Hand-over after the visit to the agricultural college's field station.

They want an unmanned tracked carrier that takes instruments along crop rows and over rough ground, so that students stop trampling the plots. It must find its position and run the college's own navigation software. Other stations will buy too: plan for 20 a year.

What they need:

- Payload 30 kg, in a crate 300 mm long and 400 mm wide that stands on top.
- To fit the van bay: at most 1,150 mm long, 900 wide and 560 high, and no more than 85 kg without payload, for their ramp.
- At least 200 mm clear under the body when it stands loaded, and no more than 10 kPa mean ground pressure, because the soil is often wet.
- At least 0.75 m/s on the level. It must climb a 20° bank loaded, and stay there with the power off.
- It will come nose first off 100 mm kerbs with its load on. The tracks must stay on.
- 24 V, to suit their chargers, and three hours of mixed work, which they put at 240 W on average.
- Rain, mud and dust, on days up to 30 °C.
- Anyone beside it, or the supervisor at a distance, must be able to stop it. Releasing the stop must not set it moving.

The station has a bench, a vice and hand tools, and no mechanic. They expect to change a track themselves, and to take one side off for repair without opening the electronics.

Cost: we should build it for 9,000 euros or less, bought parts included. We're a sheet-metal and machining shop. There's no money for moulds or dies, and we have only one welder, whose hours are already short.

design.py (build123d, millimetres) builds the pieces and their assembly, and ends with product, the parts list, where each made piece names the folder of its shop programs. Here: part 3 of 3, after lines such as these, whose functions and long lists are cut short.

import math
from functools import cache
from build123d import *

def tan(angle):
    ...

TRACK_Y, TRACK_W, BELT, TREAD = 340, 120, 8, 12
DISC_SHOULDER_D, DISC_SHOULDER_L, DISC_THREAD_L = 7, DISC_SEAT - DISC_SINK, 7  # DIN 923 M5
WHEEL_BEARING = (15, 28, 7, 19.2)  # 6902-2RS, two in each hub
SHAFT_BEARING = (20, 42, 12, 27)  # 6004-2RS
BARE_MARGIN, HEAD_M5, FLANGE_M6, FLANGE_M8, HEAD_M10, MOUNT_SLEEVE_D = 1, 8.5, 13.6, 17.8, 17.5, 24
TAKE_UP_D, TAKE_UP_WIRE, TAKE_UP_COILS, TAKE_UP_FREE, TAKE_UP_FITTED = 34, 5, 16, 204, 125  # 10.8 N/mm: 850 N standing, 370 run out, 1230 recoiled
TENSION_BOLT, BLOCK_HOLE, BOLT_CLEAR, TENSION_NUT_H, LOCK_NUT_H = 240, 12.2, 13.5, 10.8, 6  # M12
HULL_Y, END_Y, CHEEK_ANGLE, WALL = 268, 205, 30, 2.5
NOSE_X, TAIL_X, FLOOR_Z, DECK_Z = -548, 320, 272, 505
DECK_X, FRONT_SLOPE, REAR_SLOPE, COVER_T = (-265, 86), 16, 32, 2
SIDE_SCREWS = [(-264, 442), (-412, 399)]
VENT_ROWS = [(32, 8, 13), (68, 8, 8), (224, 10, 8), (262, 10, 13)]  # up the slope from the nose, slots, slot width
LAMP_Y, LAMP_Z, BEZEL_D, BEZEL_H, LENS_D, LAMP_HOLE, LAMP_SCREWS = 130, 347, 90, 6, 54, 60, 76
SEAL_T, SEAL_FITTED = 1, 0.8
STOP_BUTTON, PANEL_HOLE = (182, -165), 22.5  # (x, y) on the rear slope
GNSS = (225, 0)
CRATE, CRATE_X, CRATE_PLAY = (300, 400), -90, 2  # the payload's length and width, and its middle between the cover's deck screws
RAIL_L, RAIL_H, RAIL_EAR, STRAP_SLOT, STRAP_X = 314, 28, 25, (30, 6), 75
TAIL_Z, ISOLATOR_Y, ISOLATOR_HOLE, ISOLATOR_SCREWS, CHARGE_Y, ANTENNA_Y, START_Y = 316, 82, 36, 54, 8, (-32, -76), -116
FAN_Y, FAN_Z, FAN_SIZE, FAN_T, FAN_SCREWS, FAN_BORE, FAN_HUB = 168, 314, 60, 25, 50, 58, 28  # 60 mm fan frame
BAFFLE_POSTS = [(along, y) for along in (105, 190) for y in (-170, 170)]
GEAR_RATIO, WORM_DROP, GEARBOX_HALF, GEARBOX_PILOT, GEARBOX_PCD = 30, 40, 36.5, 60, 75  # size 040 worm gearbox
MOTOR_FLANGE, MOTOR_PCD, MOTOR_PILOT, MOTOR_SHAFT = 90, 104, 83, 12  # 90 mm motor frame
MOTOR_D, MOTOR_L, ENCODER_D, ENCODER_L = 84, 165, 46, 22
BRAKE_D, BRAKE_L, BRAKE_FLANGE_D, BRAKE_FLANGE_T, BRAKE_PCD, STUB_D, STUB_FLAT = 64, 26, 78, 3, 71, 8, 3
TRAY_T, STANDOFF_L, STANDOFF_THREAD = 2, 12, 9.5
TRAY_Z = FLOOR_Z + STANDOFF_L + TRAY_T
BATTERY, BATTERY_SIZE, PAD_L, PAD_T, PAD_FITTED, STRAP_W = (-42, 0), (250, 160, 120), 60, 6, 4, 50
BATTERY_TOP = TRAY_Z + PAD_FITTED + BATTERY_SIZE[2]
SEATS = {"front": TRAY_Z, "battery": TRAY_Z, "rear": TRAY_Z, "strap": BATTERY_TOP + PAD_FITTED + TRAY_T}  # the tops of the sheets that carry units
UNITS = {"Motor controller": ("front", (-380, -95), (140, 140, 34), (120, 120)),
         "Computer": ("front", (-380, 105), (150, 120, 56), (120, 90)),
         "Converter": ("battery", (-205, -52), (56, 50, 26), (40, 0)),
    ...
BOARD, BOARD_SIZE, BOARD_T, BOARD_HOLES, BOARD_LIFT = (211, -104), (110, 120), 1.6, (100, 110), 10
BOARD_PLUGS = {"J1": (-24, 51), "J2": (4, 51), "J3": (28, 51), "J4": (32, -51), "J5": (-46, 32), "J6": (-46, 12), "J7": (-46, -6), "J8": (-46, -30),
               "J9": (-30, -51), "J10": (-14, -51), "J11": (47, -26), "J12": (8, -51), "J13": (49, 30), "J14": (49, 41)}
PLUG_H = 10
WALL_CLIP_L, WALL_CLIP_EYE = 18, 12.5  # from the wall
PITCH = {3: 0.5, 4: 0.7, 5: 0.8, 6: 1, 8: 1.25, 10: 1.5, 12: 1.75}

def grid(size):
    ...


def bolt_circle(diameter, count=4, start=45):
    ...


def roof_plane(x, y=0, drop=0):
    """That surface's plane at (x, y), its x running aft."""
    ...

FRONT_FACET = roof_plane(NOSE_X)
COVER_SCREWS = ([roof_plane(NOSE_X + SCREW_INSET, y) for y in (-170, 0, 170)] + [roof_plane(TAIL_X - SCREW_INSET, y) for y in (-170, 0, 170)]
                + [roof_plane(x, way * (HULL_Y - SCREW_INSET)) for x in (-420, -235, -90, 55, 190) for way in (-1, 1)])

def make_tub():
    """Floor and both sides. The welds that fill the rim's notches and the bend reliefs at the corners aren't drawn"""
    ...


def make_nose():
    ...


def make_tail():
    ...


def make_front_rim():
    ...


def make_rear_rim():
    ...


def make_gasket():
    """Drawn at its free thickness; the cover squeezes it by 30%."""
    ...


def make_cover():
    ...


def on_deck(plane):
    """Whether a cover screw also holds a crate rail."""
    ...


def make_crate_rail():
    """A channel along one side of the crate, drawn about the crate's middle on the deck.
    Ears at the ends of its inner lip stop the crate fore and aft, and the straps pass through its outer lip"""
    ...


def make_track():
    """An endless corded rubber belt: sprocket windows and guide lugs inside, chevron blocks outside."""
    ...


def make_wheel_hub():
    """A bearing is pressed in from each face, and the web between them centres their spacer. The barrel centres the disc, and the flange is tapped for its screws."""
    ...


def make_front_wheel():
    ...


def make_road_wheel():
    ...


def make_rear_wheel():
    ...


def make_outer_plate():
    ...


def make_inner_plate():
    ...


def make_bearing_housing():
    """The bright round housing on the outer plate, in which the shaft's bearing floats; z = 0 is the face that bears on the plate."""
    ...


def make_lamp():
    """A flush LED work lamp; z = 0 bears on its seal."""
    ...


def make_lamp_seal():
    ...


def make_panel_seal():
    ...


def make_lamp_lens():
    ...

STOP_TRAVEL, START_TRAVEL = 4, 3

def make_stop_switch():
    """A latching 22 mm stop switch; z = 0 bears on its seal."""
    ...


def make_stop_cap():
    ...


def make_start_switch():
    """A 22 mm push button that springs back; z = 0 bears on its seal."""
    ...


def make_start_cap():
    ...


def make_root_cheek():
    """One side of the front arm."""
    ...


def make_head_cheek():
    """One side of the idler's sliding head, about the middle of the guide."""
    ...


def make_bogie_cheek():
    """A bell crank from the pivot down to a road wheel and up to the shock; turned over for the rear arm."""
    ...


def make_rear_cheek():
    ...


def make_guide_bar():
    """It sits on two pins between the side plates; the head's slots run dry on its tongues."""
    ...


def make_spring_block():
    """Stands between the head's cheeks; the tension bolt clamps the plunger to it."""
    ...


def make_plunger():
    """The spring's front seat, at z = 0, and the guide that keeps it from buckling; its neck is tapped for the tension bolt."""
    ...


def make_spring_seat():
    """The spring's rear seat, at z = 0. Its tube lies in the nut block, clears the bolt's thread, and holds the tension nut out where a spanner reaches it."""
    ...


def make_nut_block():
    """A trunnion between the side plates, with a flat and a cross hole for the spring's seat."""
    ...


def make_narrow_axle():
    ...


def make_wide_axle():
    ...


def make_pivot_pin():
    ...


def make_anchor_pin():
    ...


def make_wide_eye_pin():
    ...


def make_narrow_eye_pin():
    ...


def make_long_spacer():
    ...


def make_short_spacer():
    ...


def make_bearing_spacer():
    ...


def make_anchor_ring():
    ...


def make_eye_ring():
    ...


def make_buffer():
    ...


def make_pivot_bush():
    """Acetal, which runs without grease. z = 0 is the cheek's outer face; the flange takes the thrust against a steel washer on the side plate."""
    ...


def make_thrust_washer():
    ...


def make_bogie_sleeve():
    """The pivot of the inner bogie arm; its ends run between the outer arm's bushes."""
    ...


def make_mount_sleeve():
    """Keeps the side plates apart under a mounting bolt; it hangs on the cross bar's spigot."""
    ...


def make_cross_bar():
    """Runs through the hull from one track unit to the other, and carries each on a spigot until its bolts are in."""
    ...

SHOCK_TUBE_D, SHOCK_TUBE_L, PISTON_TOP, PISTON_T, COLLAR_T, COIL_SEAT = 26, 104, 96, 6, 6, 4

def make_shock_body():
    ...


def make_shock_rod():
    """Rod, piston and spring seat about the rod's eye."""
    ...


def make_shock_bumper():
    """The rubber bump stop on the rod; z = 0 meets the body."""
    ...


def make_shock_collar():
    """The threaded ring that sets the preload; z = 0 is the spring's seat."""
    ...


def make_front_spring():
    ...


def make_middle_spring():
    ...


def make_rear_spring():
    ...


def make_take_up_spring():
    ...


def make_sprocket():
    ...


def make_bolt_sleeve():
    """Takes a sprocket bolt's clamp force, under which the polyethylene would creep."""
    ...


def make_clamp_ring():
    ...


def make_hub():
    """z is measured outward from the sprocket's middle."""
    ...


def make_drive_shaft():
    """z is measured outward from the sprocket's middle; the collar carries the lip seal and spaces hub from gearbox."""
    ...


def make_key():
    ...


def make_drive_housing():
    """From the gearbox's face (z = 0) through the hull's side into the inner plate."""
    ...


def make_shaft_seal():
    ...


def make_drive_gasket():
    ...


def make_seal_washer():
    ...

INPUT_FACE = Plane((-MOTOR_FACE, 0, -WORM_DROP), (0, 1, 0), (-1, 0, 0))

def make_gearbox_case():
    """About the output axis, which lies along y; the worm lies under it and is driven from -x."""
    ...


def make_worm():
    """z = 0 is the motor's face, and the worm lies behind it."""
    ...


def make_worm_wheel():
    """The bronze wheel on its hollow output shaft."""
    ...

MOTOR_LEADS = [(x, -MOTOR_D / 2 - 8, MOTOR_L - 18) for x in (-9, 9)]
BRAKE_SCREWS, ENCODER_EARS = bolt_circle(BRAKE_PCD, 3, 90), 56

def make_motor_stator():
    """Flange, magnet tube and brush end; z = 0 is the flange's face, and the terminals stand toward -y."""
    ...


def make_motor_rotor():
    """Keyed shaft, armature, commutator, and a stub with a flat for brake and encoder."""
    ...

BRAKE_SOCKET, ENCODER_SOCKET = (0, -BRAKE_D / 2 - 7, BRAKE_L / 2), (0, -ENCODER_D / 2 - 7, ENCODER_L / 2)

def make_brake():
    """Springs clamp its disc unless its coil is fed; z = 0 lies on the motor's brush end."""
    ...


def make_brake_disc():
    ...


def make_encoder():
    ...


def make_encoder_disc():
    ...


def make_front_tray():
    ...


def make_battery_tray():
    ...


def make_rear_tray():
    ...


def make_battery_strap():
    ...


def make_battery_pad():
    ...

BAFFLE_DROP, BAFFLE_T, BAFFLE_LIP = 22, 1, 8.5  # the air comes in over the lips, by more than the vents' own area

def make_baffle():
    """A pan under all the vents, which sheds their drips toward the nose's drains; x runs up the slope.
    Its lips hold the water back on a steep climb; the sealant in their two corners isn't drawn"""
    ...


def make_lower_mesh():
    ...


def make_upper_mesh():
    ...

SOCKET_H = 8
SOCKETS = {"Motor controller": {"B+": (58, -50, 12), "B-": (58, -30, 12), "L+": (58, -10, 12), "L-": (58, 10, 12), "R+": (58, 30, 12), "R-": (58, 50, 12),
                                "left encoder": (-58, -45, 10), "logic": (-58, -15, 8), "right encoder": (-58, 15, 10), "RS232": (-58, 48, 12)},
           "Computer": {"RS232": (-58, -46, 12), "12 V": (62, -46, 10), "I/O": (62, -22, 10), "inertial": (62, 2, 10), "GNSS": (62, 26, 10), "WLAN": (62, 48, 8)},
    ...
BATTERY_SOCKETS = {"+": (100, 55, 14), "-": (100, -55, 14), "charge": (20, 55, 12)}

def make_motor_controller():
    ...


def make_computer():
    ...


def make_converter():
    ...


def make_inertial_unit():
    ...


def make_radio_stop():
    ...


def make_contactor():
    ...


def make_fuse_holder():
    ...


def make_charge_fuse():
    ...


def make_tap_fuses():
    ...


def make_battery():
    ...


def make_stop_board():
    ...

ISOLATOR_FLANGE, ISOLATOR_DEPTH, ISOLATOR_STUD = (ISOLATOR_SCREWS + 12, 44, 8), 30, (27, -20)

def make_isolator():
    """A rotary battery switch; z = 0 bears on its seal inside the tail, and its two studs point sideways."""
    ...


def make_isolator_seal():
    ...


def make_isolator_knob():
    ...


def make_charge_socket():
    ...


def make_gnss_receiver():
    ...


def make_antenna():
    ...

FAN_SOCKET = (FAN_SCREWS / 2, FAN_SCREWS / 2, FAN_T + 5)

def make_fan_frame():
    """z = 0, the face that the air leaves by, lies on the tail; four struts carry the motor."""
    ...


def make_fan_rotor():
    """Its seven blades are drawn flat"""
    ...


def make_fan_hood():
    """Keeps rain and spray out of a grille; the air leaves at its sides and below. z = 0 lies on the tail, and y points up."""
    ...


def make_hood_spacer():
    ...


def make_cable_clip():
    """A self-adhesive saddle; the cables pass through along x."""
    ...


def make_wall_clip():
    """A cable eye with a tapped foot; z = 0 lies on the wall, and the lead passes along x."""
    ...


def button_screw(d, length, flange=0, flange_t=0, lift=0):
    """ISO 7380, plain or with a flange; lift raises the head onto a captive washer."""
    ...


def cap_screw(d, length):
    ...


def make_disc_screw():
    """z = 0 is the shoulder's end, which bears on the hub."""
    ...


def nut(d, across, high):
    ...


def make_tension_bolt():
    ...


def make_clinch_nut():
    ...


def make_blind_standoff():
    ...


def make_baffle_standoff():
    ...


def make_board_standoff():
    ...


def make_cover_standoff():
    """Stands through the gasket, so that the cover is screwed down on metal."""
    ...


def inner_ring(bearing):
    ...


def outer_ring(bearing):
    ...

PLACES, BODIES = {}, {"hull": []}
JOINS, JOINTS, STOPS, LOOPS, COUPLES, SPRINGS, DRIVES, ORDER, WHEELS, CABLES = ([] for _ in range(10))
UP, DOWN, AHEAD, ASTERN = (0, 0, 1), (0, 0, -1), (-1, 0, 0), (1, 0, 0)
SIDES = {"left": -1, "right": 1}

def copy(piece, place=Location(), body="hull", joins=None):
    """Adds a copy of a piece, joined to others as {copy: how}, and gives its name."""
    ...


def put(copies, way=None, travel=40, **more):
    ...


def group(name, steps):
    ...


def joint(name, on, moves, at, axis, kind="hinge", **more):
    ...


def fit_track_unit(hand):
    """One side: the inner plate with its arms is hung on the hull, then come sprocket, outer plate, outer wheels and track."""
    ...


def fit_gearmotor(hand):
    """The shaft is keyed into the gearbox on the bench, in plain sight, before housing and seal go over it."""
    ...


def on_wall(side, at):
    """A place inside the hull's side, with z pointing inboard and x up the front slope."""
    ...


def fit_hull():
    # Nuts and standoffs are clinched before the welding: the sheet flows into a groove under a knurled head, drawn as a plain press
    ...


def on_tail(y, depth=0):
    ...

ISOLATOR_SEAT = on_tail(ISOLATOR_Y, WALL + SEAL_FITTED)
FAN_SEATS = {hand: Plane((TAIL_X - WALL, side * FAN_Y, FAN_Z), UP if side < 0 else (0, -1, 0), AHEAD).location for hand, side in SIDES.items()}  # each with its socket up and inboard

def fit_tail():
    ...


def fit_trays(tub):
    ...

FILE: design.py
def fit_cover(rims):
    cover, facet, fore = copy("Cover"), FRONT_FACET.location, FRONT_FACET.z_dir
    button, dome = roof_plane(*STOP_BUTTON), roof_plane(*GNSS)
    stop = [copy("Stop switch", button.offset(SEAL_FITTED)), copy("Stop cap", button.offset(SEAL_FITTED), "stop cap")]
    joint("stop button", "hull", "stop cap", button.origin, -button.z_dir, "slide", range=[0, STOP_TRAVEL], holds_by=stop)
    meshes = [copy(piece, facet * Pos((rows[0][0] + rows[1][0]) / 2, 0, -COVER_T), joins={cover: "glue"}) for piece, rows in (("Lower mesh", VENT_ROWS[:2]), ("Upper mesh", VENT_ROWS[2:]))]
    name = group("cover", [put(cover), put([copy("Baffle standoff", facet * Pos(*p) * Rot(180, 0, 0), joins={cover: "press"}) for p in BAFFLE_POSTS], fore, 30), put(meshes, -fore, 20),
                           put(copy("Baffle", facet * Pos(0, 0, -BAFFLE_DROP)), -fore),
                           put([copy("Button screw M4x8", facet * Pos(*p, -BAFFLE_DROP - BAFFLE_T) * Rot(180, 0, 0)) for p in BAFFLE_POSTS], -fore, 15),
                           put([copy("Panel seal", plane) for plane in (button, dome)], button.z_dir, 15),
                           put(stop, button.z_dir, 50), put(copy("GNSS receiver", dome.offset(SEAL_FITTED)), dome.z_dir),
                           put([copy("Panel nut", (-plane).offset(COVER_T)) for plane in (button, dome)], -button.z_dir, 50)])
    rails = [copy("Crate rail", Pos(CRATE_X, 0, DECK_Z) * Rot(0, 0, turn)) for turn in (0, 180)]
    ORDER.extend([put(copy("Gasket", joins=dict.fromkeys(rims, "glue")), UP, 170), put(name, UP, 200), put(rails, UP),
                  *[put(copy("Rail screw", plane.offset(WALL)) if on_deck(plane) else copy("Cover screw", plane), plane.z_dir, 15) for plane in COVER_SCREWS]])


def cable(d, colour, *points):
    """A lead inside the hull along those corners, each rounded to four diameters."""
    points = [Vector(p) for p in points]
    ways = [(b - a).normalized() for a, b in zip(points, points[1:])]
    through = [["hull", points[0], ways[0]]]
    for corner, before, after in zip(points[1:], ways, ways[1:]):
        reach = 4 * d * tan(before.get_angle(after) / 2)
        through += [["hull", corner - before * reach, before], ["hull", corner + after * reach, after]]
    CABLES.append({"d": d, "finish": f"{colour} rubber", "through": through + [["hull", points[-1], ways[-1]]]})


def rising(start, height):
    """A lead's first two points: its socket, and the corner above it."""
    return [tuple(start), (*tuple(start)[:2], height)]


def socket(name, which, height):
    if name == "Battery":
        x, y, _ = BATTERY_SOCKETS[which]
        return rising((BATTERY[0] + x, BATTERY[1] + y, BATTERY_TOP + SOCKET_H), height)
    (on, place, size, _), (x, y, _) = UNITS[name], SOCKETS[name][which]
    return rising((place[0] + x, place[1] + y, SEATS[on] + size[2] + SOCKET_H), height)


def plug(name, height, shift=0):
    x, y = BOARD_PLUGS[name]
    return rising((BOARD[0] + x + shift, BOARD[1] + y, TRAY_Z - TRAY_T + BOARD_LIFT + BOARD_T + PLUG_H), height)


def lane(y, z=286):
    """Forward over the rear cross bar, and down through both clips beside the battery."""
    return [(112, y, z + 42), (80, y, z), (-172, y, z)]


def fit_cables(motors):
    main, motor, pair, twin, signal, thin = 5.5, 4.5, 6.5, 5, 4, 2.5  # the first four: 6, 4, 2 x 1.5 and 2 x 0.75 mm2
    studs = [(ISOLATOR_SEAT * Pos(way * ISOLATOR_STUD[0], 0, ISOLATOR_STUD[1])).position for way in (1, -1)]
    cable(main, "red", *socket("Battery", "+", 450), *socket("Fuse holder", "in", 420)[::-1])
    cable(main, "red", *socket("Fuse holder", "out", 366), studs[0] + (-18, 23, 46), studs[0] + (0, 23, 0), studs[0])
    cable(main, "red", studs[1], studs[1] + (0, -24, 0), (268, 36, 374), *socket("Contactor", "A1", 378)[::-1])
    cable(main, "red", *socket("Contactor", "A2", 380), (142, -127, 342), *lane(-127), (-232, -145, 356), *socket("Motor controller", "B+", 356)[::-1])
    cable(main, "black", *socket("Battery", "-", 444), (92, -118, 444), (92, -118, 280), (-172, -118, 280), (-232, -125, 356), *socket("Motor controller", "B-", 356)[::-1])
    for stud, rise in (("A1", 390), ("A2", 376)):
        cable(main, "red", *socket("Contactor", stud, rise), *socket("Tap fuses", stud, rise)[::-1])
    for (hand, flange), rise in zip(motors.items(), (412, 424)):
        for lead, pole, colour in zip(MOTOR_LEADS, "+-", ("red", "black")):
            cable(motor, colour, *rising((flange * Pos(lead)).position, rise), *socket("Motor controller", hand[0].upper() + pole, rise - 14)[::-1])
        start = (flange * Pos(0, 0, MOTOR_L + BRAKE_L) * Pos(ENCODER_SOCKET)).position
        cable(signal, "grey", *rising(start, 392), (-300, SIDES[hand] * 190, 392), *socket("Motor controller", f"{hand} encoder", 390)[::-1])
    cable(signal, "grey", *socket("Motor controller", "RS232", 372), *socket("Computer", "RS232", 372)[::-1])
    cable(twin, "black", *socket("Converter", "out", 374), *socket("Computer", "12 V", 374)[::-1])
    cable(signal, "grey", *socket("Inertial unit", "USB", 382), *socket("Computer", "inertial", 382)[::-1])
    cable(pair, "red", *socket("Tap fuses", "out", 404), (178, 40, 398), *plug("J1", 396, -3)[::-1])
    cable(3, "black", *socket("Battery", "-", 436), (150, -84, 402), (191, -84, 360), *plug("J1", 360, 4)[::-1])
    cable(signal, "black", *plug("J2", 368), *socket("Contactor", "coil", 370)[::-1])
    cable(signal, "grey", *plug("J3", 346), *socket("Radio stop", "loop", 342)[::-1])
    button, dome = [roof_plane(*at).offset(SEAL_FITTED).location for at in (STOP_BUTTON, GNSS)]
    cable(signal, "yellow", *plug("J4", 345), (225, -215, 350), (125, -215, 345), (button * Pos(0, 0, -80)).position, (button * Pos(0, 0, -42)).position)
    start = on_tail(START_Y, 30 - SEAL_FITTED).position
    cable(thin, "green", *plug("J11", 340), start + (-12, 0, 24), start + (-12, 0, 0), start)
    cable(twin, "black", *plug("J5", 334), (140, -108, 334), *lane(-108)[:2], (-185, -108, 286), (-191, -108, 345), *socket("Converter", "in", 345)[::-1])
    cable(signal, "grey", *plug("J12", 358), (150, -112, 358), *lane(-112, 292)[:2], (-168, -112, 292), (-190, -116, 372), *socket("Motor controller", "logic", 372)[::-1])
    for name, side, y in (("J7", -1, -136), ("J6", 1, 134)):
        gland, eyes = (NOSE_X + 40, side * LAMP_Y, LAMP_Z), [on_wall(side, at) for at in SIDE_SCREWS]
        cable(signal, "black", *plug(name, 352), (140, y, 340 + 8 * side), *lane(y), (-232, side * 158, 348), (-210, side * 146, 452), (eyes[0] * Pos(40, 0, WALL_CLIP_EYE)).position,
              (eyes[1] * Pos(-24, 0, WALL_CLIP_EYE)).position, (-482, side * 190, 370), (-482, *gland[1:]), gland)
    for name, hand, y, rise in (("J9", "left", -131, 362), ("J10", "right", 130, 378)):
        brake = (motors[hand] * Pos(0, 0, MOTOR_L) * Pos(BRAKE_SOCKET)).position
        cable(signal, "blue", *plug(name, rise), (132, y, rise - 12), *lane(y, 292)[:2], (-176, y, 292), (-176, y, 398), *rising(brake, 398)[::-1])
    cable(signal, "grey", *plug("J8", 366), (152, -60, 370), (140, 106, 340), *lane(106), (-232, 100, 372), *socket("Computer", "I/O", 372)[::-1])
    cable(signal, "grey", (dome * Pos(0, 0, -20)).position, (dome * Pos(0, 0, -44)).position, (165, -40, 392), (118, -10, 392), (134, 116, 345), *lane(116), (-232, 120, 372), *socket("Computer", "GNSS", 372)[::-1])
    left, right = [(seat * Pos(FAN_SOCKET)).position for seat in FAN_SEATS.values()]
    cable(thin, "black", *plug("J13", 350), (260, *tuple(left)[1:]), left)
    cable(thin, "black", *plug("J14", 356), (252, 100, 348), (262, *tuple(right)[1:]), right)
    radio, wlan = [on_tail(y, 16 - SEAL_FITTED).position for y in ANTENNA_Y]
    cable(thin, "black", radio, radio + (-24, 0, 0), (262, -18, 338), *socket("Radio stop", "antenna", 338)[::-1])
    cable(thin, "black", wlan, wlan + (-24, 0, 0), (262, -50, 352), (158, -36, 366), (154, 125, 330), *lane(125), (-232, 140, 368), *socket("Computer", "WLAN", 368)[::-1])
    charge = on_tail(CHARGE_Y, 26 - SEAL_FITTED).position
    cable(pair, "black", charge, charge + (-40, 0, 0), (238, 18, 384), (90, 18, 478), *socket("Charge fuse", "in", 472)[::-1])
    cable(pair, "black", *socket("Charge fuse", "out", 472), *socket("Battery", "charge", 472)[::-1])


def lay_out():
    tub, rims = fit_hull()
    motors = {hand: fit_gearmotor(hand) for hand in SIDES}
    for hand in SIDES:
        fit_track_unit(hand)
    fit_tail()
    fit_trays(tub)
    fit_cover(rims)
    fit_cables(motors)


def both(**moves):
    return {f"{hand} {name.replace('_', ' ')}": value for hand in SIDES for name, value in moves.items()}


def copies(piece, shape):
    return [place * shape for place in PLACES[piece]]


# ---------------------------------------------------------------- the parts list
PAYLOAD = 30  # kg on the deck
GREEN, RED, DARK_RED, BLACK = "#1eb85a paint", "#f2301c paint", "#a81a12 paint", "black plastic"
SHEET, PLATE, STAINLESS = "aluminium 5052-H32", "aluminium 6061-T6", "stainless steel 303"

MADE = [(SHEET, GREEN, "Tub", "Nose", "Tail", "Front rim", "Rear rim", "Cover", "Crate rail", "Fan hood"), (PLATE, GREEN, "Cross bar"),
        (SHEET, "aluminium", "Baffle", "Front tray", "Battery tray", "Rear tray", "Battery strap"),
        (PLATE, RED, "Outer plate", "Inner plate"), (PLATE, DARK_RED, "Root cheek", "Head cheek", "Bogie cheek", "Rear cheek"),
        (PLATE, "aluminium", "Bearing housing", "Drive housing", "Hub", "Clamp ring", "Mount sleeve", "Long spacer", "Short spacer", "Bearing spacer", "Spring block", "Plunger"),
        (PLATE, "black aluminium", "Wheel hub"),
        (STAINLESS, "stainless steel", "Drive shaft", "Narrow axle", "Wide axle", "Pivot pin", "Wide eye pin", "Narrow eye pin", "Bolt sleeve", "Spring seat"), ("alloy steel 42CrMo4", "zinc steel", "Anchor pin"),
        ("mild steel S235", "zinc steel", "Nut block"), ("acetal (POM)", BLACK, "Pivot bush", "Bogie sleeve", "Guide bar", "Anchor ring", "Eye ring"),
        ("HDPE", "#26262a plastic", "Front wheel", "Road wheel", "Rear wheel", "Sprocket"), ("foam", "black foam", "Battery pad"),
        ("rubber EPDM", "black rubber", "Lamp seal", "Panel seal", "Isolator seal"), ("rubber NBR", "black rubber", "Drive gasket"), ("FR4", "green", "Stop board")]


def thread(male, d, start, end, pitch=None):
    return {"male": male, "d": d, "pitch": pitch or PITCH[d], "from": list(start), "to": list(end)}


def shank(d, length, pitch=None):
    return [thread(True, d, (0, 0, 0), (0, 0, -length), pitch)]


def tapped(d, places, depth, plane=Plane.XY):
    return [thread(False, d, plane.from_local_coords((*p, 0)), plane.from_local_coords((*p, depth))) for p in places]


def bought(name, finish, material, grams, threads=()):
    return {"bought": name, "finish": finish, "material": material, "grams": grams, **({"threads": list(threads)} if threads else {})}


def cased(piece, name, finish, grams, material="aluminium"):
    return bought(name, finish, material, grams, tapped(4, grid(UNITS[piece][3]), 9))


GEARBOX, MOTOR, ENCODER = "worm gearbox size 040, 30:1, 18 mm hollow output, for a 90 mm frame", "brushed DC motor 24 V 350 W 3000 rpm, 90 mm frame", "optical encoder 1024 lines 5 V, 8 mm bore"
SHOCK, LAMP = "coil-over shock absorber 190 x 50, 15 mm eyes, 0.8 N s/mm", "round flush LED lamp 24 V 10 W, IP67"
STOP, ISOLATOR = "latching emergency stop button 22 mm, 24 V 6 A, normally closed", "rotary battery isolator switch 48 V 100 A with detent"
BRAKE, START = "spring-applied motor brake 24 V 7 W, 0.6 N m, 8 mm bore", "push button 22 mm, 24 V 6 A, normally open, IP67"
FAN = "axial fan 60 x 25, 24 V 6 W, 60 m3/h, 200 Pa, IP68, with M4 inserts"
BOUGHT = {
    # Bought too, but not drawn: two 25 mm webbing straps with buckles, which hold the crate down.
    "Track": bought("endless rubber track 120 wide, 76 links, 2340 long, steel corded", "black rubber", "rubber NR", 4800),
    "Gearbox case": bought(GEARBOX, "#3c5a8c paint", "aluminium", 1400, tapped(6, bolt_circle(MOTOR_PCD), -10, INPUT_FACE)
                           + [t for face in (Plane.XZ, -Plane.XZ) for t in tapped(6, bolt_circle(GEARBOX_PCD), -13, face.offset(GEARBOX_HALF))]),
    "Worm": bought(GEARBOX, "steel", "steel", 240), "Worm wheel": bought(GEARBOX, "bronze", "bronze", 680),
    "Motor stator": bought(MOTOR, "black paint", "steel", 2200, tapped(3, BRAKE_SCREWS, -8, Plane.XY.offset(MOTOR_L))), "Motor rotor": bought(MOTOR, "steel", "steel", 1400),
    "Brake": bought(BRAKE, "zinc steel", "steel", 400, tapped(3, grid((ENCODER_EARS, 0)), -8, Plane.XY.offset(BRAKE_L))), "Brake disc": bought(BRAKE, "steel", "steel", 30),
    "Encoder": bought(ENCODER, BLACK, "PBT-GF30", 35), "Encoder disc": bought(ENCODER, "aluminium", "aluminium", 8),
    "Shock body": bought(SHOCK, "black paint", "aluminium", 110, [thread(True, SHOCK_TUBE_D, (0, 0, 20), (0, 0, 60), 1)]), "Shock rod": bought(SHOCK, "chrome", "steel", 110),
    "Shock collar": bought(SHOCK, "aluminium", "aluminium", 12, [thread(False, SHOCK_TUBE_D, (0, 0, -COLLAR_T), (0, 0, 0), 1)]),
    "Shock bumper": bought(SHOCK, "black rubber", "rubber NR", 5),
    **{f"{k.title()} spring": bought(SHOCK, "steel", "spring steel", grams) for k, grams in (("front", 215), ("middle", 135), ("rear", 215))},
    "Take-up spring": bought(f"compression spring, chrome-silicon steel, powder-coated, ends closed and ground, wire {TAKE_UP_WIRE}, outside {TAKE_UP_D + TAKE_UP_WIRE}, free length {TAKE_UP_FREE}",
                             DARK_RED, "spring steel", 260),
    "Wheel bearing inner": {"bought": "BEARING 6902"}, "Wheel bearing outer": {"bought": "BEARING 6902", "finish": "blackened steel"},
    "Shaft bearing inner": {"bought": "BEARING 6004"}, "Shaft bearing outer": {"bought": "BEARING 6004"},
    "Thrust washer": bought("shim washer DIN 988 18 x 25 x 1, stainless", "stainless steel", "stainless steel 304", 1.9),
    "Shaft seal": bought("radial shaft seal DIN 3760 A 25 x 35 x 7", "black rubber", "rubber NBR", 6), "Seal washer": bought("bonded seal washer M6, 6.7 x 11 x 1", "zinc steel", "steel", 0.4),
    "Key": bought("parallel key DIN 6885 A 6 x 6 x 36", "steel", "steel C45", 10), "Buffer": bought("rubber buffer sleeve 26 x 12 for a 19 mm shaft", "black rubber", "rubber NR", 3),
    "Gasket": bought("self-adhesive EPDM foam tape 18 x 5", "black foam", "foam", 25),
    "Lower mesh": bought("stainless woven vent mesh, black, 53 x 370", "blackened steel", "stainless steel 304", 20),
    "Upper mesh": bought("stainless woven vent mesh, black, 55 x 462", "blackened steel", "stainless steel 304", 25),
    "Lamp": bought(LAMP, "black paint", "aluminium", 170), "Lamp lens": bought(LAMP, "#9a949c plastic", "PC", 12),
    "Battery": bought("lithium polymer battery pack 24 V 40 Ah in a hard case, with protection board and thermistor", "blue plastic", "ABS", 6700),
    "Motor controller": cased("Motor controller", "two-channel DC motor controller 24 V 2 x 40 A, RS232 with command watchdog, encoder, enable and logic supply inputs, brake and ready outputs", "black paint", 500),
    "Computer": cased("Computer", "fanless industrial computer 12 V 25 W with WLAN", "dark grey paint", 1100),
    "Converter": cased("Converter", "DC-DC converter 24 V to 12 V 5 A, potted, IP67", "aluminium", 120),
    "Inertial unit": cased("Inertial unit", "inertial measurement unit 5 V 0.5 W, USB, IP67", "orange paint", 55),
    "Radio stop": cased("Radio stop", "radio stop receiver 24 V 1 W with relay contact, and its hand transmitter", "grey plastic", 70, "ABS"),
    "Contactor": cased("Contactor", "sealed DC contactor 100 A, coil 24 V 5 W", BLACK, 350, "PA6-GF30"),
    "Fuse holder": cased("Fuse holder", "bolt-down fuse 60 A 32 V in holder", BLACK, 50, "PA6-GF30"),
    "Charge fuse": cased("Charge fuse", "blade fuse 15 A 32 V in holder, with a through terminal for minus", BLACK, 25, "PA6-GF30"),
    "Tap fuses": cased("Tap fuses", "two blade fuses 10 A 32 V in a covered holder with stud inputs", BLACK, 40, "PA6-GF30"),
    "Stop switch": bought(STOP, BLACK, "PA6", 35, shank(22, 16, 1.5)), "Stop cap": bought(STOP, "red plastic", "PA6", 15),
    "Start switch": bought(START, BLACK, "PA6", 20, shank(22, 14, 1.5)), "Start cap": bought(START, "green plastic", "PA6", 3),
    "Isolator": bought(ISOLATOR, BLACK, "PA6-GF30", 130, tapped(4, grid((ISOLATOR_SCREWS, 0)), -8)), "Isolator knob": bought(ISOLATOR, "red plastic", "PA6", 12),
    "Charge socket": bought("keyed panel socket 2-pole 32 V 10 A with cap, IP67", BLACK, "PA6", 25, shank(22, 14, 1.5)),
    "GNSS receiver": bought("GNSS receiver with antenna 5 V 1 W, USB, panel mount", BLACK, "ASA", 110, shank(22, 14, 1.5)),
    "Antenna": bought("puck antenna 2.4 GHz, panel mount", BLACK, "ASA", 25, shank(22, 12, 1.5)),
    "Panel nut": bought("panel nut M22 x 1.5", BLACK, "PA6", 2, [thread(False, 22, (0, 0, 0), (0, 0, 5), 1.5)]),
    "Fan frame": bought(FAN, BLACK, "PBT-GF30", 85, tapped(4, grid((FAN_SCREWS, FAN_SCREWS)), 10)), "Fan rotor": bought(FAN, BLACK, "PBT-GF30", 25),
    "Hood spacer": bought("spacer sleeve for M4, 4.5 x 8 x 12, anodised", "aluminium", "aluminium", 1),
    "Cable clip": bought("self-adhesive cable saddle 42 x 20", BLACK, "PA6", 5),
    "Wall clip": bought("cable eye 7 mm with an M4 brass insert", BLACK, "PA6", 3, tapped(4, [(0, 0)], 7.5)),
    # Screws that have no locking patch go in with medium threadlocker, which also seals those that pass through the skin.
    "Flange screw M8": bought("flanged button screw ISO 7380-2 M8x16 with thread-locking patch, stainless, head painted", RED, "stainless steel 304", 10, shank(8, 16)),
    "Flange screw M6": bought("flanged button screw ISO 7380-2 M6x12 with thread-locking patch, stainless, head painted", RED, "stainless steel 304", 4.5, shank(6, 12)),
    "Wheel screw": bought("flanged button screw ISO 7380-2 M8x16 with thread-locking patch, stainless", "stainless steel", "stainless steel 304", 10, shank(8, 16)),
    "Shaft screw": bought("button screw M8x16 with captive washer 24 x 2 and thread-locking patch, stainless", "stainless steel", "stainless steel 304", 15, shank(8, 14)),
    "Mounting bolt": {"bought": "ISO7380 M10x80", "finish": RED}, "Cover screw": {"bought": "ISO7380 M5x8", "finish": GREEN}, "Rail screw": {"bought": "ISO7380 M5x10", "finish": GREEN}, "Side screw": {"bought": "ISO7380 M4x8", "finish": GREEN},
    "Tension bolt": {"bought": f"ISO4017 M12x{TENSION_BOLT}"}, "Tension nut": {"bought": "ISO4032 M12"}, "Lock nut": {"bought": "ISO4035 M12"},
    "Disc screw": bought("shoulder screw as DIN 923 M5, shoulder 7 x 8, hexagon socket, with thread-locking patch, stainless, blackened", "blackened steel", "stainless steel 304", 5,
                         shank(5, DISC_THREAD_L)),
    **{f"Cap screw {size}": {"bought": f"ISO4762 {size}"} for size in ("M3x8", "M5x12", "M6x16", "M6x35")},
    **{f"Button screw {size}": {"bought": f"ISO7380 {size}"} for size in ("M3x6", "M4x8", "M4x25")}, "Button screw M4x10": {"bought": "ISO7380 M4x10", "finish": "blackened steel"},
    "Clinch nut": {"bought": "CLINCH M4"}, "Cover standoff": {"bought": "STANDOFF M5x6"}, "Board standoff": {"bought": "STANDOFF M3x10"},
    **{piece: bought(f"self-clinching blind standoff M4 x {length}", GREEN, "stainless steel 303", grams, [thread(False, 4, (0, 0, length), (0, 0, length - STANDOFF_THREAD))])
       for piece, length, grams in (("Blind standoff", STANDOFF_L, 3), ("Baffle standoff", BAFFLE_DROP, 6))},
}

if __name__ == "__main__":
    lay_out()
    assembly = Compound(children=[
        *copies("Tub", make_tub()),  # Tub
        *copies("Blind standoff", make_blind_standoff()),  # Blind standoff
        *copies("Cross bar", make_cross_bar()),  # Cross bar
        *copies("Nose", make_nose()),  # Nose
        *copies("Tail", make_tail()),  # Tail
        *copies("Front rim", make_front_rim()),  # Front rim
        *copies("Rear rim", make_rear_rim()),  # Rear rim
        *copies("Clinch nut", make_clinch_nut()),  # Clinch nut
        *copies("Cover standoff", make_cover_standoff()),  # Cover standoff
        *copies("Lamp seal", make_lamp_seal()),  # Lamp seal
        *copies("Lamp", make_lamp()),  # Lamp
        *copies("Lamp lens", make_lamp_lens()),  # Lamp lens
        *copies("Button screw M4x10", button_screw(4, 10)),  # Button screw M4x10
        *copies("Wall clip", make_wall_clip()),  # Wall clip
        *copies("Side screw", button_screw(4, 8)),  # Side screw
        *copies("Gearbox case", make_gearbox_case()),  # Gearbox case
        *copies("Worm", make_worm()),  # Worm
        *copies("Worm wheel", make_worm_wheel()),  # Worm wheel
        *copies("Motor stator", make_motor_stator()),  # Motor stator
        *copies("Motor rotor", make_motor_rotor()),  # Motor rotor
        *copies("Drive housing", make_drive_housing()),  # Drive housing
        *copies("Cap screw M6x16", cap_screw(6, 16)),  # Cap screw M6x16
        *copies("Brake", make_brake()),  # Brake
        *copies("Brake disc", make_brake_disc()),  # Brake disc
        *copies("Encoder", make_encoder()),  # Encoder
        *copies("Encoder disc", make_encoder_disc()),  # Encoder disc
        *copies("Cap screw M3x8", cap_screw(3, 8)),  # Cap screw M3x8
        *copies("Shaft seal", make_shaft_seal()),  # Shaft seal
        *copies("Drive gasket", make_drive_gasket()),  # Drive gasket
        *copies("Seal washer", make_seal_washer()),  # Seal washer
        *copies("Cap screw M6x35", cap_screw(6, 35)),  # Cap screw M6x35
        *copies("Track", make_track()),  # Track
        *copies("Drive shaft", make_drive_shaft()),  # Drive shaft
        *copies("Hub", make_hub()),  # Hub
        *copies("Sprocket", make_sprocket()),  # Sprocket
        *copies("Key", make_key()),  # Key
        *copies("Bolt sleeve", make_bolt_sleeve()),  # Bolt sleeve
        *copies("Clamp ring", make_clamp_ring()),  # Clamp ring
        *copies("Inner plate", make_inner_plate()),  # Inner plate
        *copies("Outer plate", make_outer_plate()),  # Outer plate
        *copies("Bearing housing", make_bearing_housing()),  # Bearing housing
        *copies("Cap screw M5x12", cap_screw(5, 12)),  # Cap screw M5x12
        *copies("Shaft bearing outer", outer_ring(SHAFT_BEARING)),  # Shaft bearing outer
        *copies("Shaft bearing inner", inner_ring(SHAFT_BEARING)),  # Shaft bearing inner
        *copies("Guide bar", make_guide_bar()),  # Guide bar
        *copies("Nut block", make_nut_block()),  # Nut block
        *copies("Head cheek", make_head_cheek()),  # Head cheek
        *copies("Spring block", make_spring_block()),  # Spring block
        *copies("Take-up spring", make_take_up_spring()),  # Take-up spring
        *copies("Plunger", make_plunger()),  # Plunger
        *copies("Root cheek", make_root_cheek()),  # Root cheek
        *copies("Narrow axle", make_narrow_axle()),  # Narrow axle
        *copies("Wide eye pin", make_wide_eye_pin()),  # Wide eye pin
        *copies("Eye ring", make_eye_ring()),  # Eye ring
        *copies("Shock body", make_shock_body()),  # Shock body
        *copies("Shock collar", make_shock_collar()),  # Shock collar
        *copies("Shock rod", make_shock_rod()),  # Shock rod
        *copies("Shock bumper", make_shock_bumper()),  # Shock bumper
        *copies("Front spring", make_front_spring()),  # Front spring
        *copies("Tension bolt", make_tension_bolt()),  # Tension bolt
        *copies("Spring seat", make_spring_seat()),  # Spring seat
        *copies("Tension nut", nut(12, 18, TENSION_NUT_H)),  # Tension nut
        *copies("Lock nut", nut(12, 18, LOCK_NUT_H)),  # Lock nut
        *copies("Flange screw M6", button_screw(6, 12, FLANGE_M6, 0.9)),  # Flange screw M6
        *copies("Flange screw M8", button_screw(8, 16, FLANGE_M8, 1.1)),  # Flange screw M8
        *copies("Pivot bush", make_pivot_bush()),  # Pivot bush
        *copies("Bogie cheek", make_bogie_cheek()),  # Bogie cheek
        *copies("Bogie sleeve", make_bogie_sleeve()),  # Bogie sleeve
        *copies("Middle spring", make_middle_spring()),  # Middle spring
        *copies("Narrow eye pin", make_narrow_eye_pin()),  # Narrow eye pin
        *copies("Wide axle", make_wide_axle()),  # Wide axle
        *copies("Rear cheek", make_rear_cheek()),  # Rear cheek
        *copies("Rear spring", make_rear_spring()),  # Rear spring
        *copies("Pivot pin", make_pivot_pin()),  # Pivot pin
        *copies("Anchor pin", make_anchor_pin()),  # Anchor pin
        *copies("Mount sleeve", make_mount_sleeve()),  # Mount sleeve
        *copies("Anchor ring", make_anchor_ring()),  # Anchor ring
        *copies("Thrust washer", make_thrust_washer()),  # Thrust washer
        *copies("Shaft screw", button_screw(8, 14, 24, 2, 2)),  # Shaft screw
        *copies("Long spacer", make_long_spacer()),  # Long spacer
        *copies("Short spacer", make_short_spacer()),  # Short spacer
        *copies("Buffer", make_buffer()),  # Buffer
        *copies("Front wheel", make_front_wheel()),  # Front wheel
        *copies("Wheel hub", make_wheel_hub()),  # Wheel hub
        *copies("Disc screw", make_disc_screw()),  # Disc screw
        *copies("Bearing spacer", make_bearing_spacer()),  # Bearing spacer
        *copies("Wheel bearing outer", outer_ring(WHEEL_BEARING)),  # Wheel bearing outer
        *copies("Wheel bearing inner", inner_ring(WHEEL_BEARING)),  # Wheel bearing inner
        *copies("Road wheel", make_road_wheel()),  # Road wheel
        *copies("Rear wheel", make_rear_wheel()),  # Rear wheel
        *copies("Wheel screw", button_screw(8, 16, FLANGE_M8, 1.1)),  # Wheel screw
        *copies("Mounting bolt", button_screw(10, 80)),  # Mounting bolt
        *copies("Isolator", make_isolator()),  # Isolator
        *copies("Isolator knob", make_isolator_knob()),  # Isolator knob
        *copies("Isolator seal", make_isolator_seal()),  # Isolator seal
        *copies("Panel seal", make_panel_seal()),  # Panel seal
        *copies("Charge socket", make_charge_socket()),  # Charge socket
        *copies("Antenna", make_antenna()),  # Antenna
        *copies("Start switch", make_start_switch()),  # Start switch
        *copies("Start cap", make_start_cap()),  # Start cap
        *copies("Panel nut", nut(22, 27, 5)),  # Panel nut
        *copies("Fan frame", make_fan_frame()),  # Fan frame
        *copies("Fan rotor", make_fan_rotor()),  # Fan rotor
        *copies("Hood spacer", make_hood_spacer()),  # Hood spacer
        *copies("Fan hood", make_fan_hood()),  # Fan hood
        *copies("Button screw M4x25", button_screw(4, 25)),  # Button screw M4x25
        *copies("Front tray", make_front_tray()),  # Front tray
        *copies("Motor controller", make_motor_controller()),  # Motor controller
        *copies("Computer", make_computer()),  # Computer
        *copies("Button screw M4x8", button_screw(4, 8)),  # Button screw M4x8
        *copies("Battery tray", make_battery_tray()),  # Battery tray
        *copies("Battery pad", make_battery_pad()),  # Battery pad
        *copies("Converter", make_converter()),  # Converter
        *copies("Inertial unit", make_inertial_unit()),  # Inertial unit
        *copies("Rear tray", make_rear_tray()),  # Rear tray
        *copies("Board standoff", make_board_standoff()),  # Board standoff
        *copies("Stop board", make_stop_board()),  # Stop board
        *copies("Button screw M3x6", button_screw(3, 6)),  # Button screw M3x6
        *copies("Radio stop", make_radio_stop()),  # Radio stop
        *copies("Contactor", make_contactor()),  # Contactor
        *copies("Charge fuse", make_charge_fuse()),  # Charge fuse
        *copies("Tap fuses", make_tap_fuses()),  # Tap fuses
        *copies("Fuse holder", make_fuse_holder()),  # Fuse holder
        *copies("Cable clip", make_cable_clip()),  # Cable clip
        *copies("Battery", make_battery()),  # Battery
        *copies("Battery strap", make_battery_strap()),  # Battery strap
        *copies("Cover", make_cover()),  # Cover
        *copies("Stop switch", make_stop_switch()),  # Stop switch
        *copies("Stop cap", make_stop_cap()),  # Stop cap
        *copies("Lower mesh", make_lower_mesh()),  # Lower mesh
        *copies("Upper mesh", make_upper_mesh()),  # Upper mesh
        *copies("Baffle", make_baffle()),  # Baffle
        *copies("Baffle standoff", make_baffle_standoff()),  # Baffle standoff
        *copies("GNSS receiver", make_gnss_receiver()),  # GNSS receiver
        *copies("Gasket", make_gasket()),  # Gasket
        *copies("Cover screw", button_screw(5, 8)),  # Cover screw
        *copies("Crate rail", make_crate_rail()),  # Crate rail
        *copies("Rail screw", button_screw(5, 10)),  # Rail screw
    ])

    product = {
        "name": "maXXII tracked field robot",
        "yearly": 20,
        "pieces": {**{name: {"folder": name.lower().replace(" ", "_"), "material": material, "finish": finish}
                      for material, finish, *names in MADE for name in names}, **BOUGHT},
        "bodies": BODIES,
        "joins": JOINS,
        "joints": JOINTS,
        "stops": STOPS,
        "loops": LOOPS,
        "couples": COUPLES,
        "springs": SPRINGS,
        "drives": DRIVES,
        "tools": [{"on": "Cover-1", "at": [sum(DECK_X) / 2, 0, DECK_Z], "payload_kg": PAYLOAD}],
        "carries": [{"on": ["Cover-1"], "newtons": 10 * PAYLOAD}],
        # Rails
        #   24 V main, 60 A: battery > fuse > isolator > contactor > controller B+, back by B-; 6 mm2.
        #   24 V small circuits, 10 A: contactor A1 > 6 mm2 link > tap fuse > stop board J1, back to battery minus; 1.5 mm2, live in a stop.
        #   Controller's bus, 10 A: contactor A2 > 6 mm2 link > second tap fuse > J1. It is precharged through 47 ohms, and a diode returns braking current to the battery.
        #   12 V, 5 A: board J5 (3 A) > converter > computer. 5 V, 0.5 A each: the computer's USB ports, and the controller's encoder supply.
        # Loads and inputs
        #   Left and right motor, 18 A steady and 31 A peak: controller L+ L- and R+ R-, 4 mm2.
        #   Left and right brake, 0.3 A each: board J9 and J10. They are fed from the stop loop through a switch that the controller's brake output holds on only while it drives,
        #     so their springs close them at every halt, trip, stop and power cut.
        #   Left and right encoder: a shielded lead each to the controller, which the computer commands over RS232. Its logic supply (1 A), enable, brake and ready outputs: J12.
        #   Stop button (J4), radio stop (J3) and the board's ready relay lie in series with the contactor's coil (J2), brakes and enable (2 A): each cuts both drives, and drops the holding relay.
        #   The ready relay drops when the controller trips, loses its logic supply or its lead, or has had no command from the computer for 0.5 s.
        #   Left and right fan, 0.25 A each: board J13 and J14 (1 A), live in a stop.
        #   Start button (J11), on the tail and clear of the tracks: it precharges the bus, and only then does that relay pull in. Releasing a stop starts nothing.
        #   Lamps: board J6 and J7 (2 A), switched by the computer through J8, which also reports the stop loop, the battery's voltage and the bus's (a welded contactor).
        #   Inertial unit and GNSS receiver: USB to the computer. Antennas: coax to computer and radio stop. Charge socket: by a 15 A fuse, on the battery, to its protection board.
        "cables": CABLES,
        "rolls": {"along": AHEAD, "wheels": WHEELS, "driven_by": WHEELS[0][0]},
        "order": ORDER,
        "show": [{"light": True, "seconds": 0.4},
                 {"move": both(drive=200), "seconds": 1},
                 {"move": both(drive=300, front_arm=10, tensioner=9), "seconds": 0.7, "steady": True},
                 {"move": both(drive=400, front_arm=0, bogie=8, scissor=8, tensioner=0), "seconds": 0.7, "steady": True},
                 {"move": both(drive=500, bogie=0, scissor=8), "seconds": 0.7, "steady": True},
                 {"move": both(drive=600, scissor=0, rear_arm=10, tensioner=8), "seconds": 0.7, "steady": True},
                 {"move": both(drive=700, rear_arm=0, tensioner=0), "seconds": 0.7, "steady": True},
                 {"move": {"left drive": 880, "right drive": 520}, "seconds": 1.2}],
        "spec": {"size": [995, 2 * TRACK_Y + TRACK_W, DECK_Z + RAIL_H], "grams": 76000,
                 "volts": 24, "watts": 240, "run_hours": 3},
    }
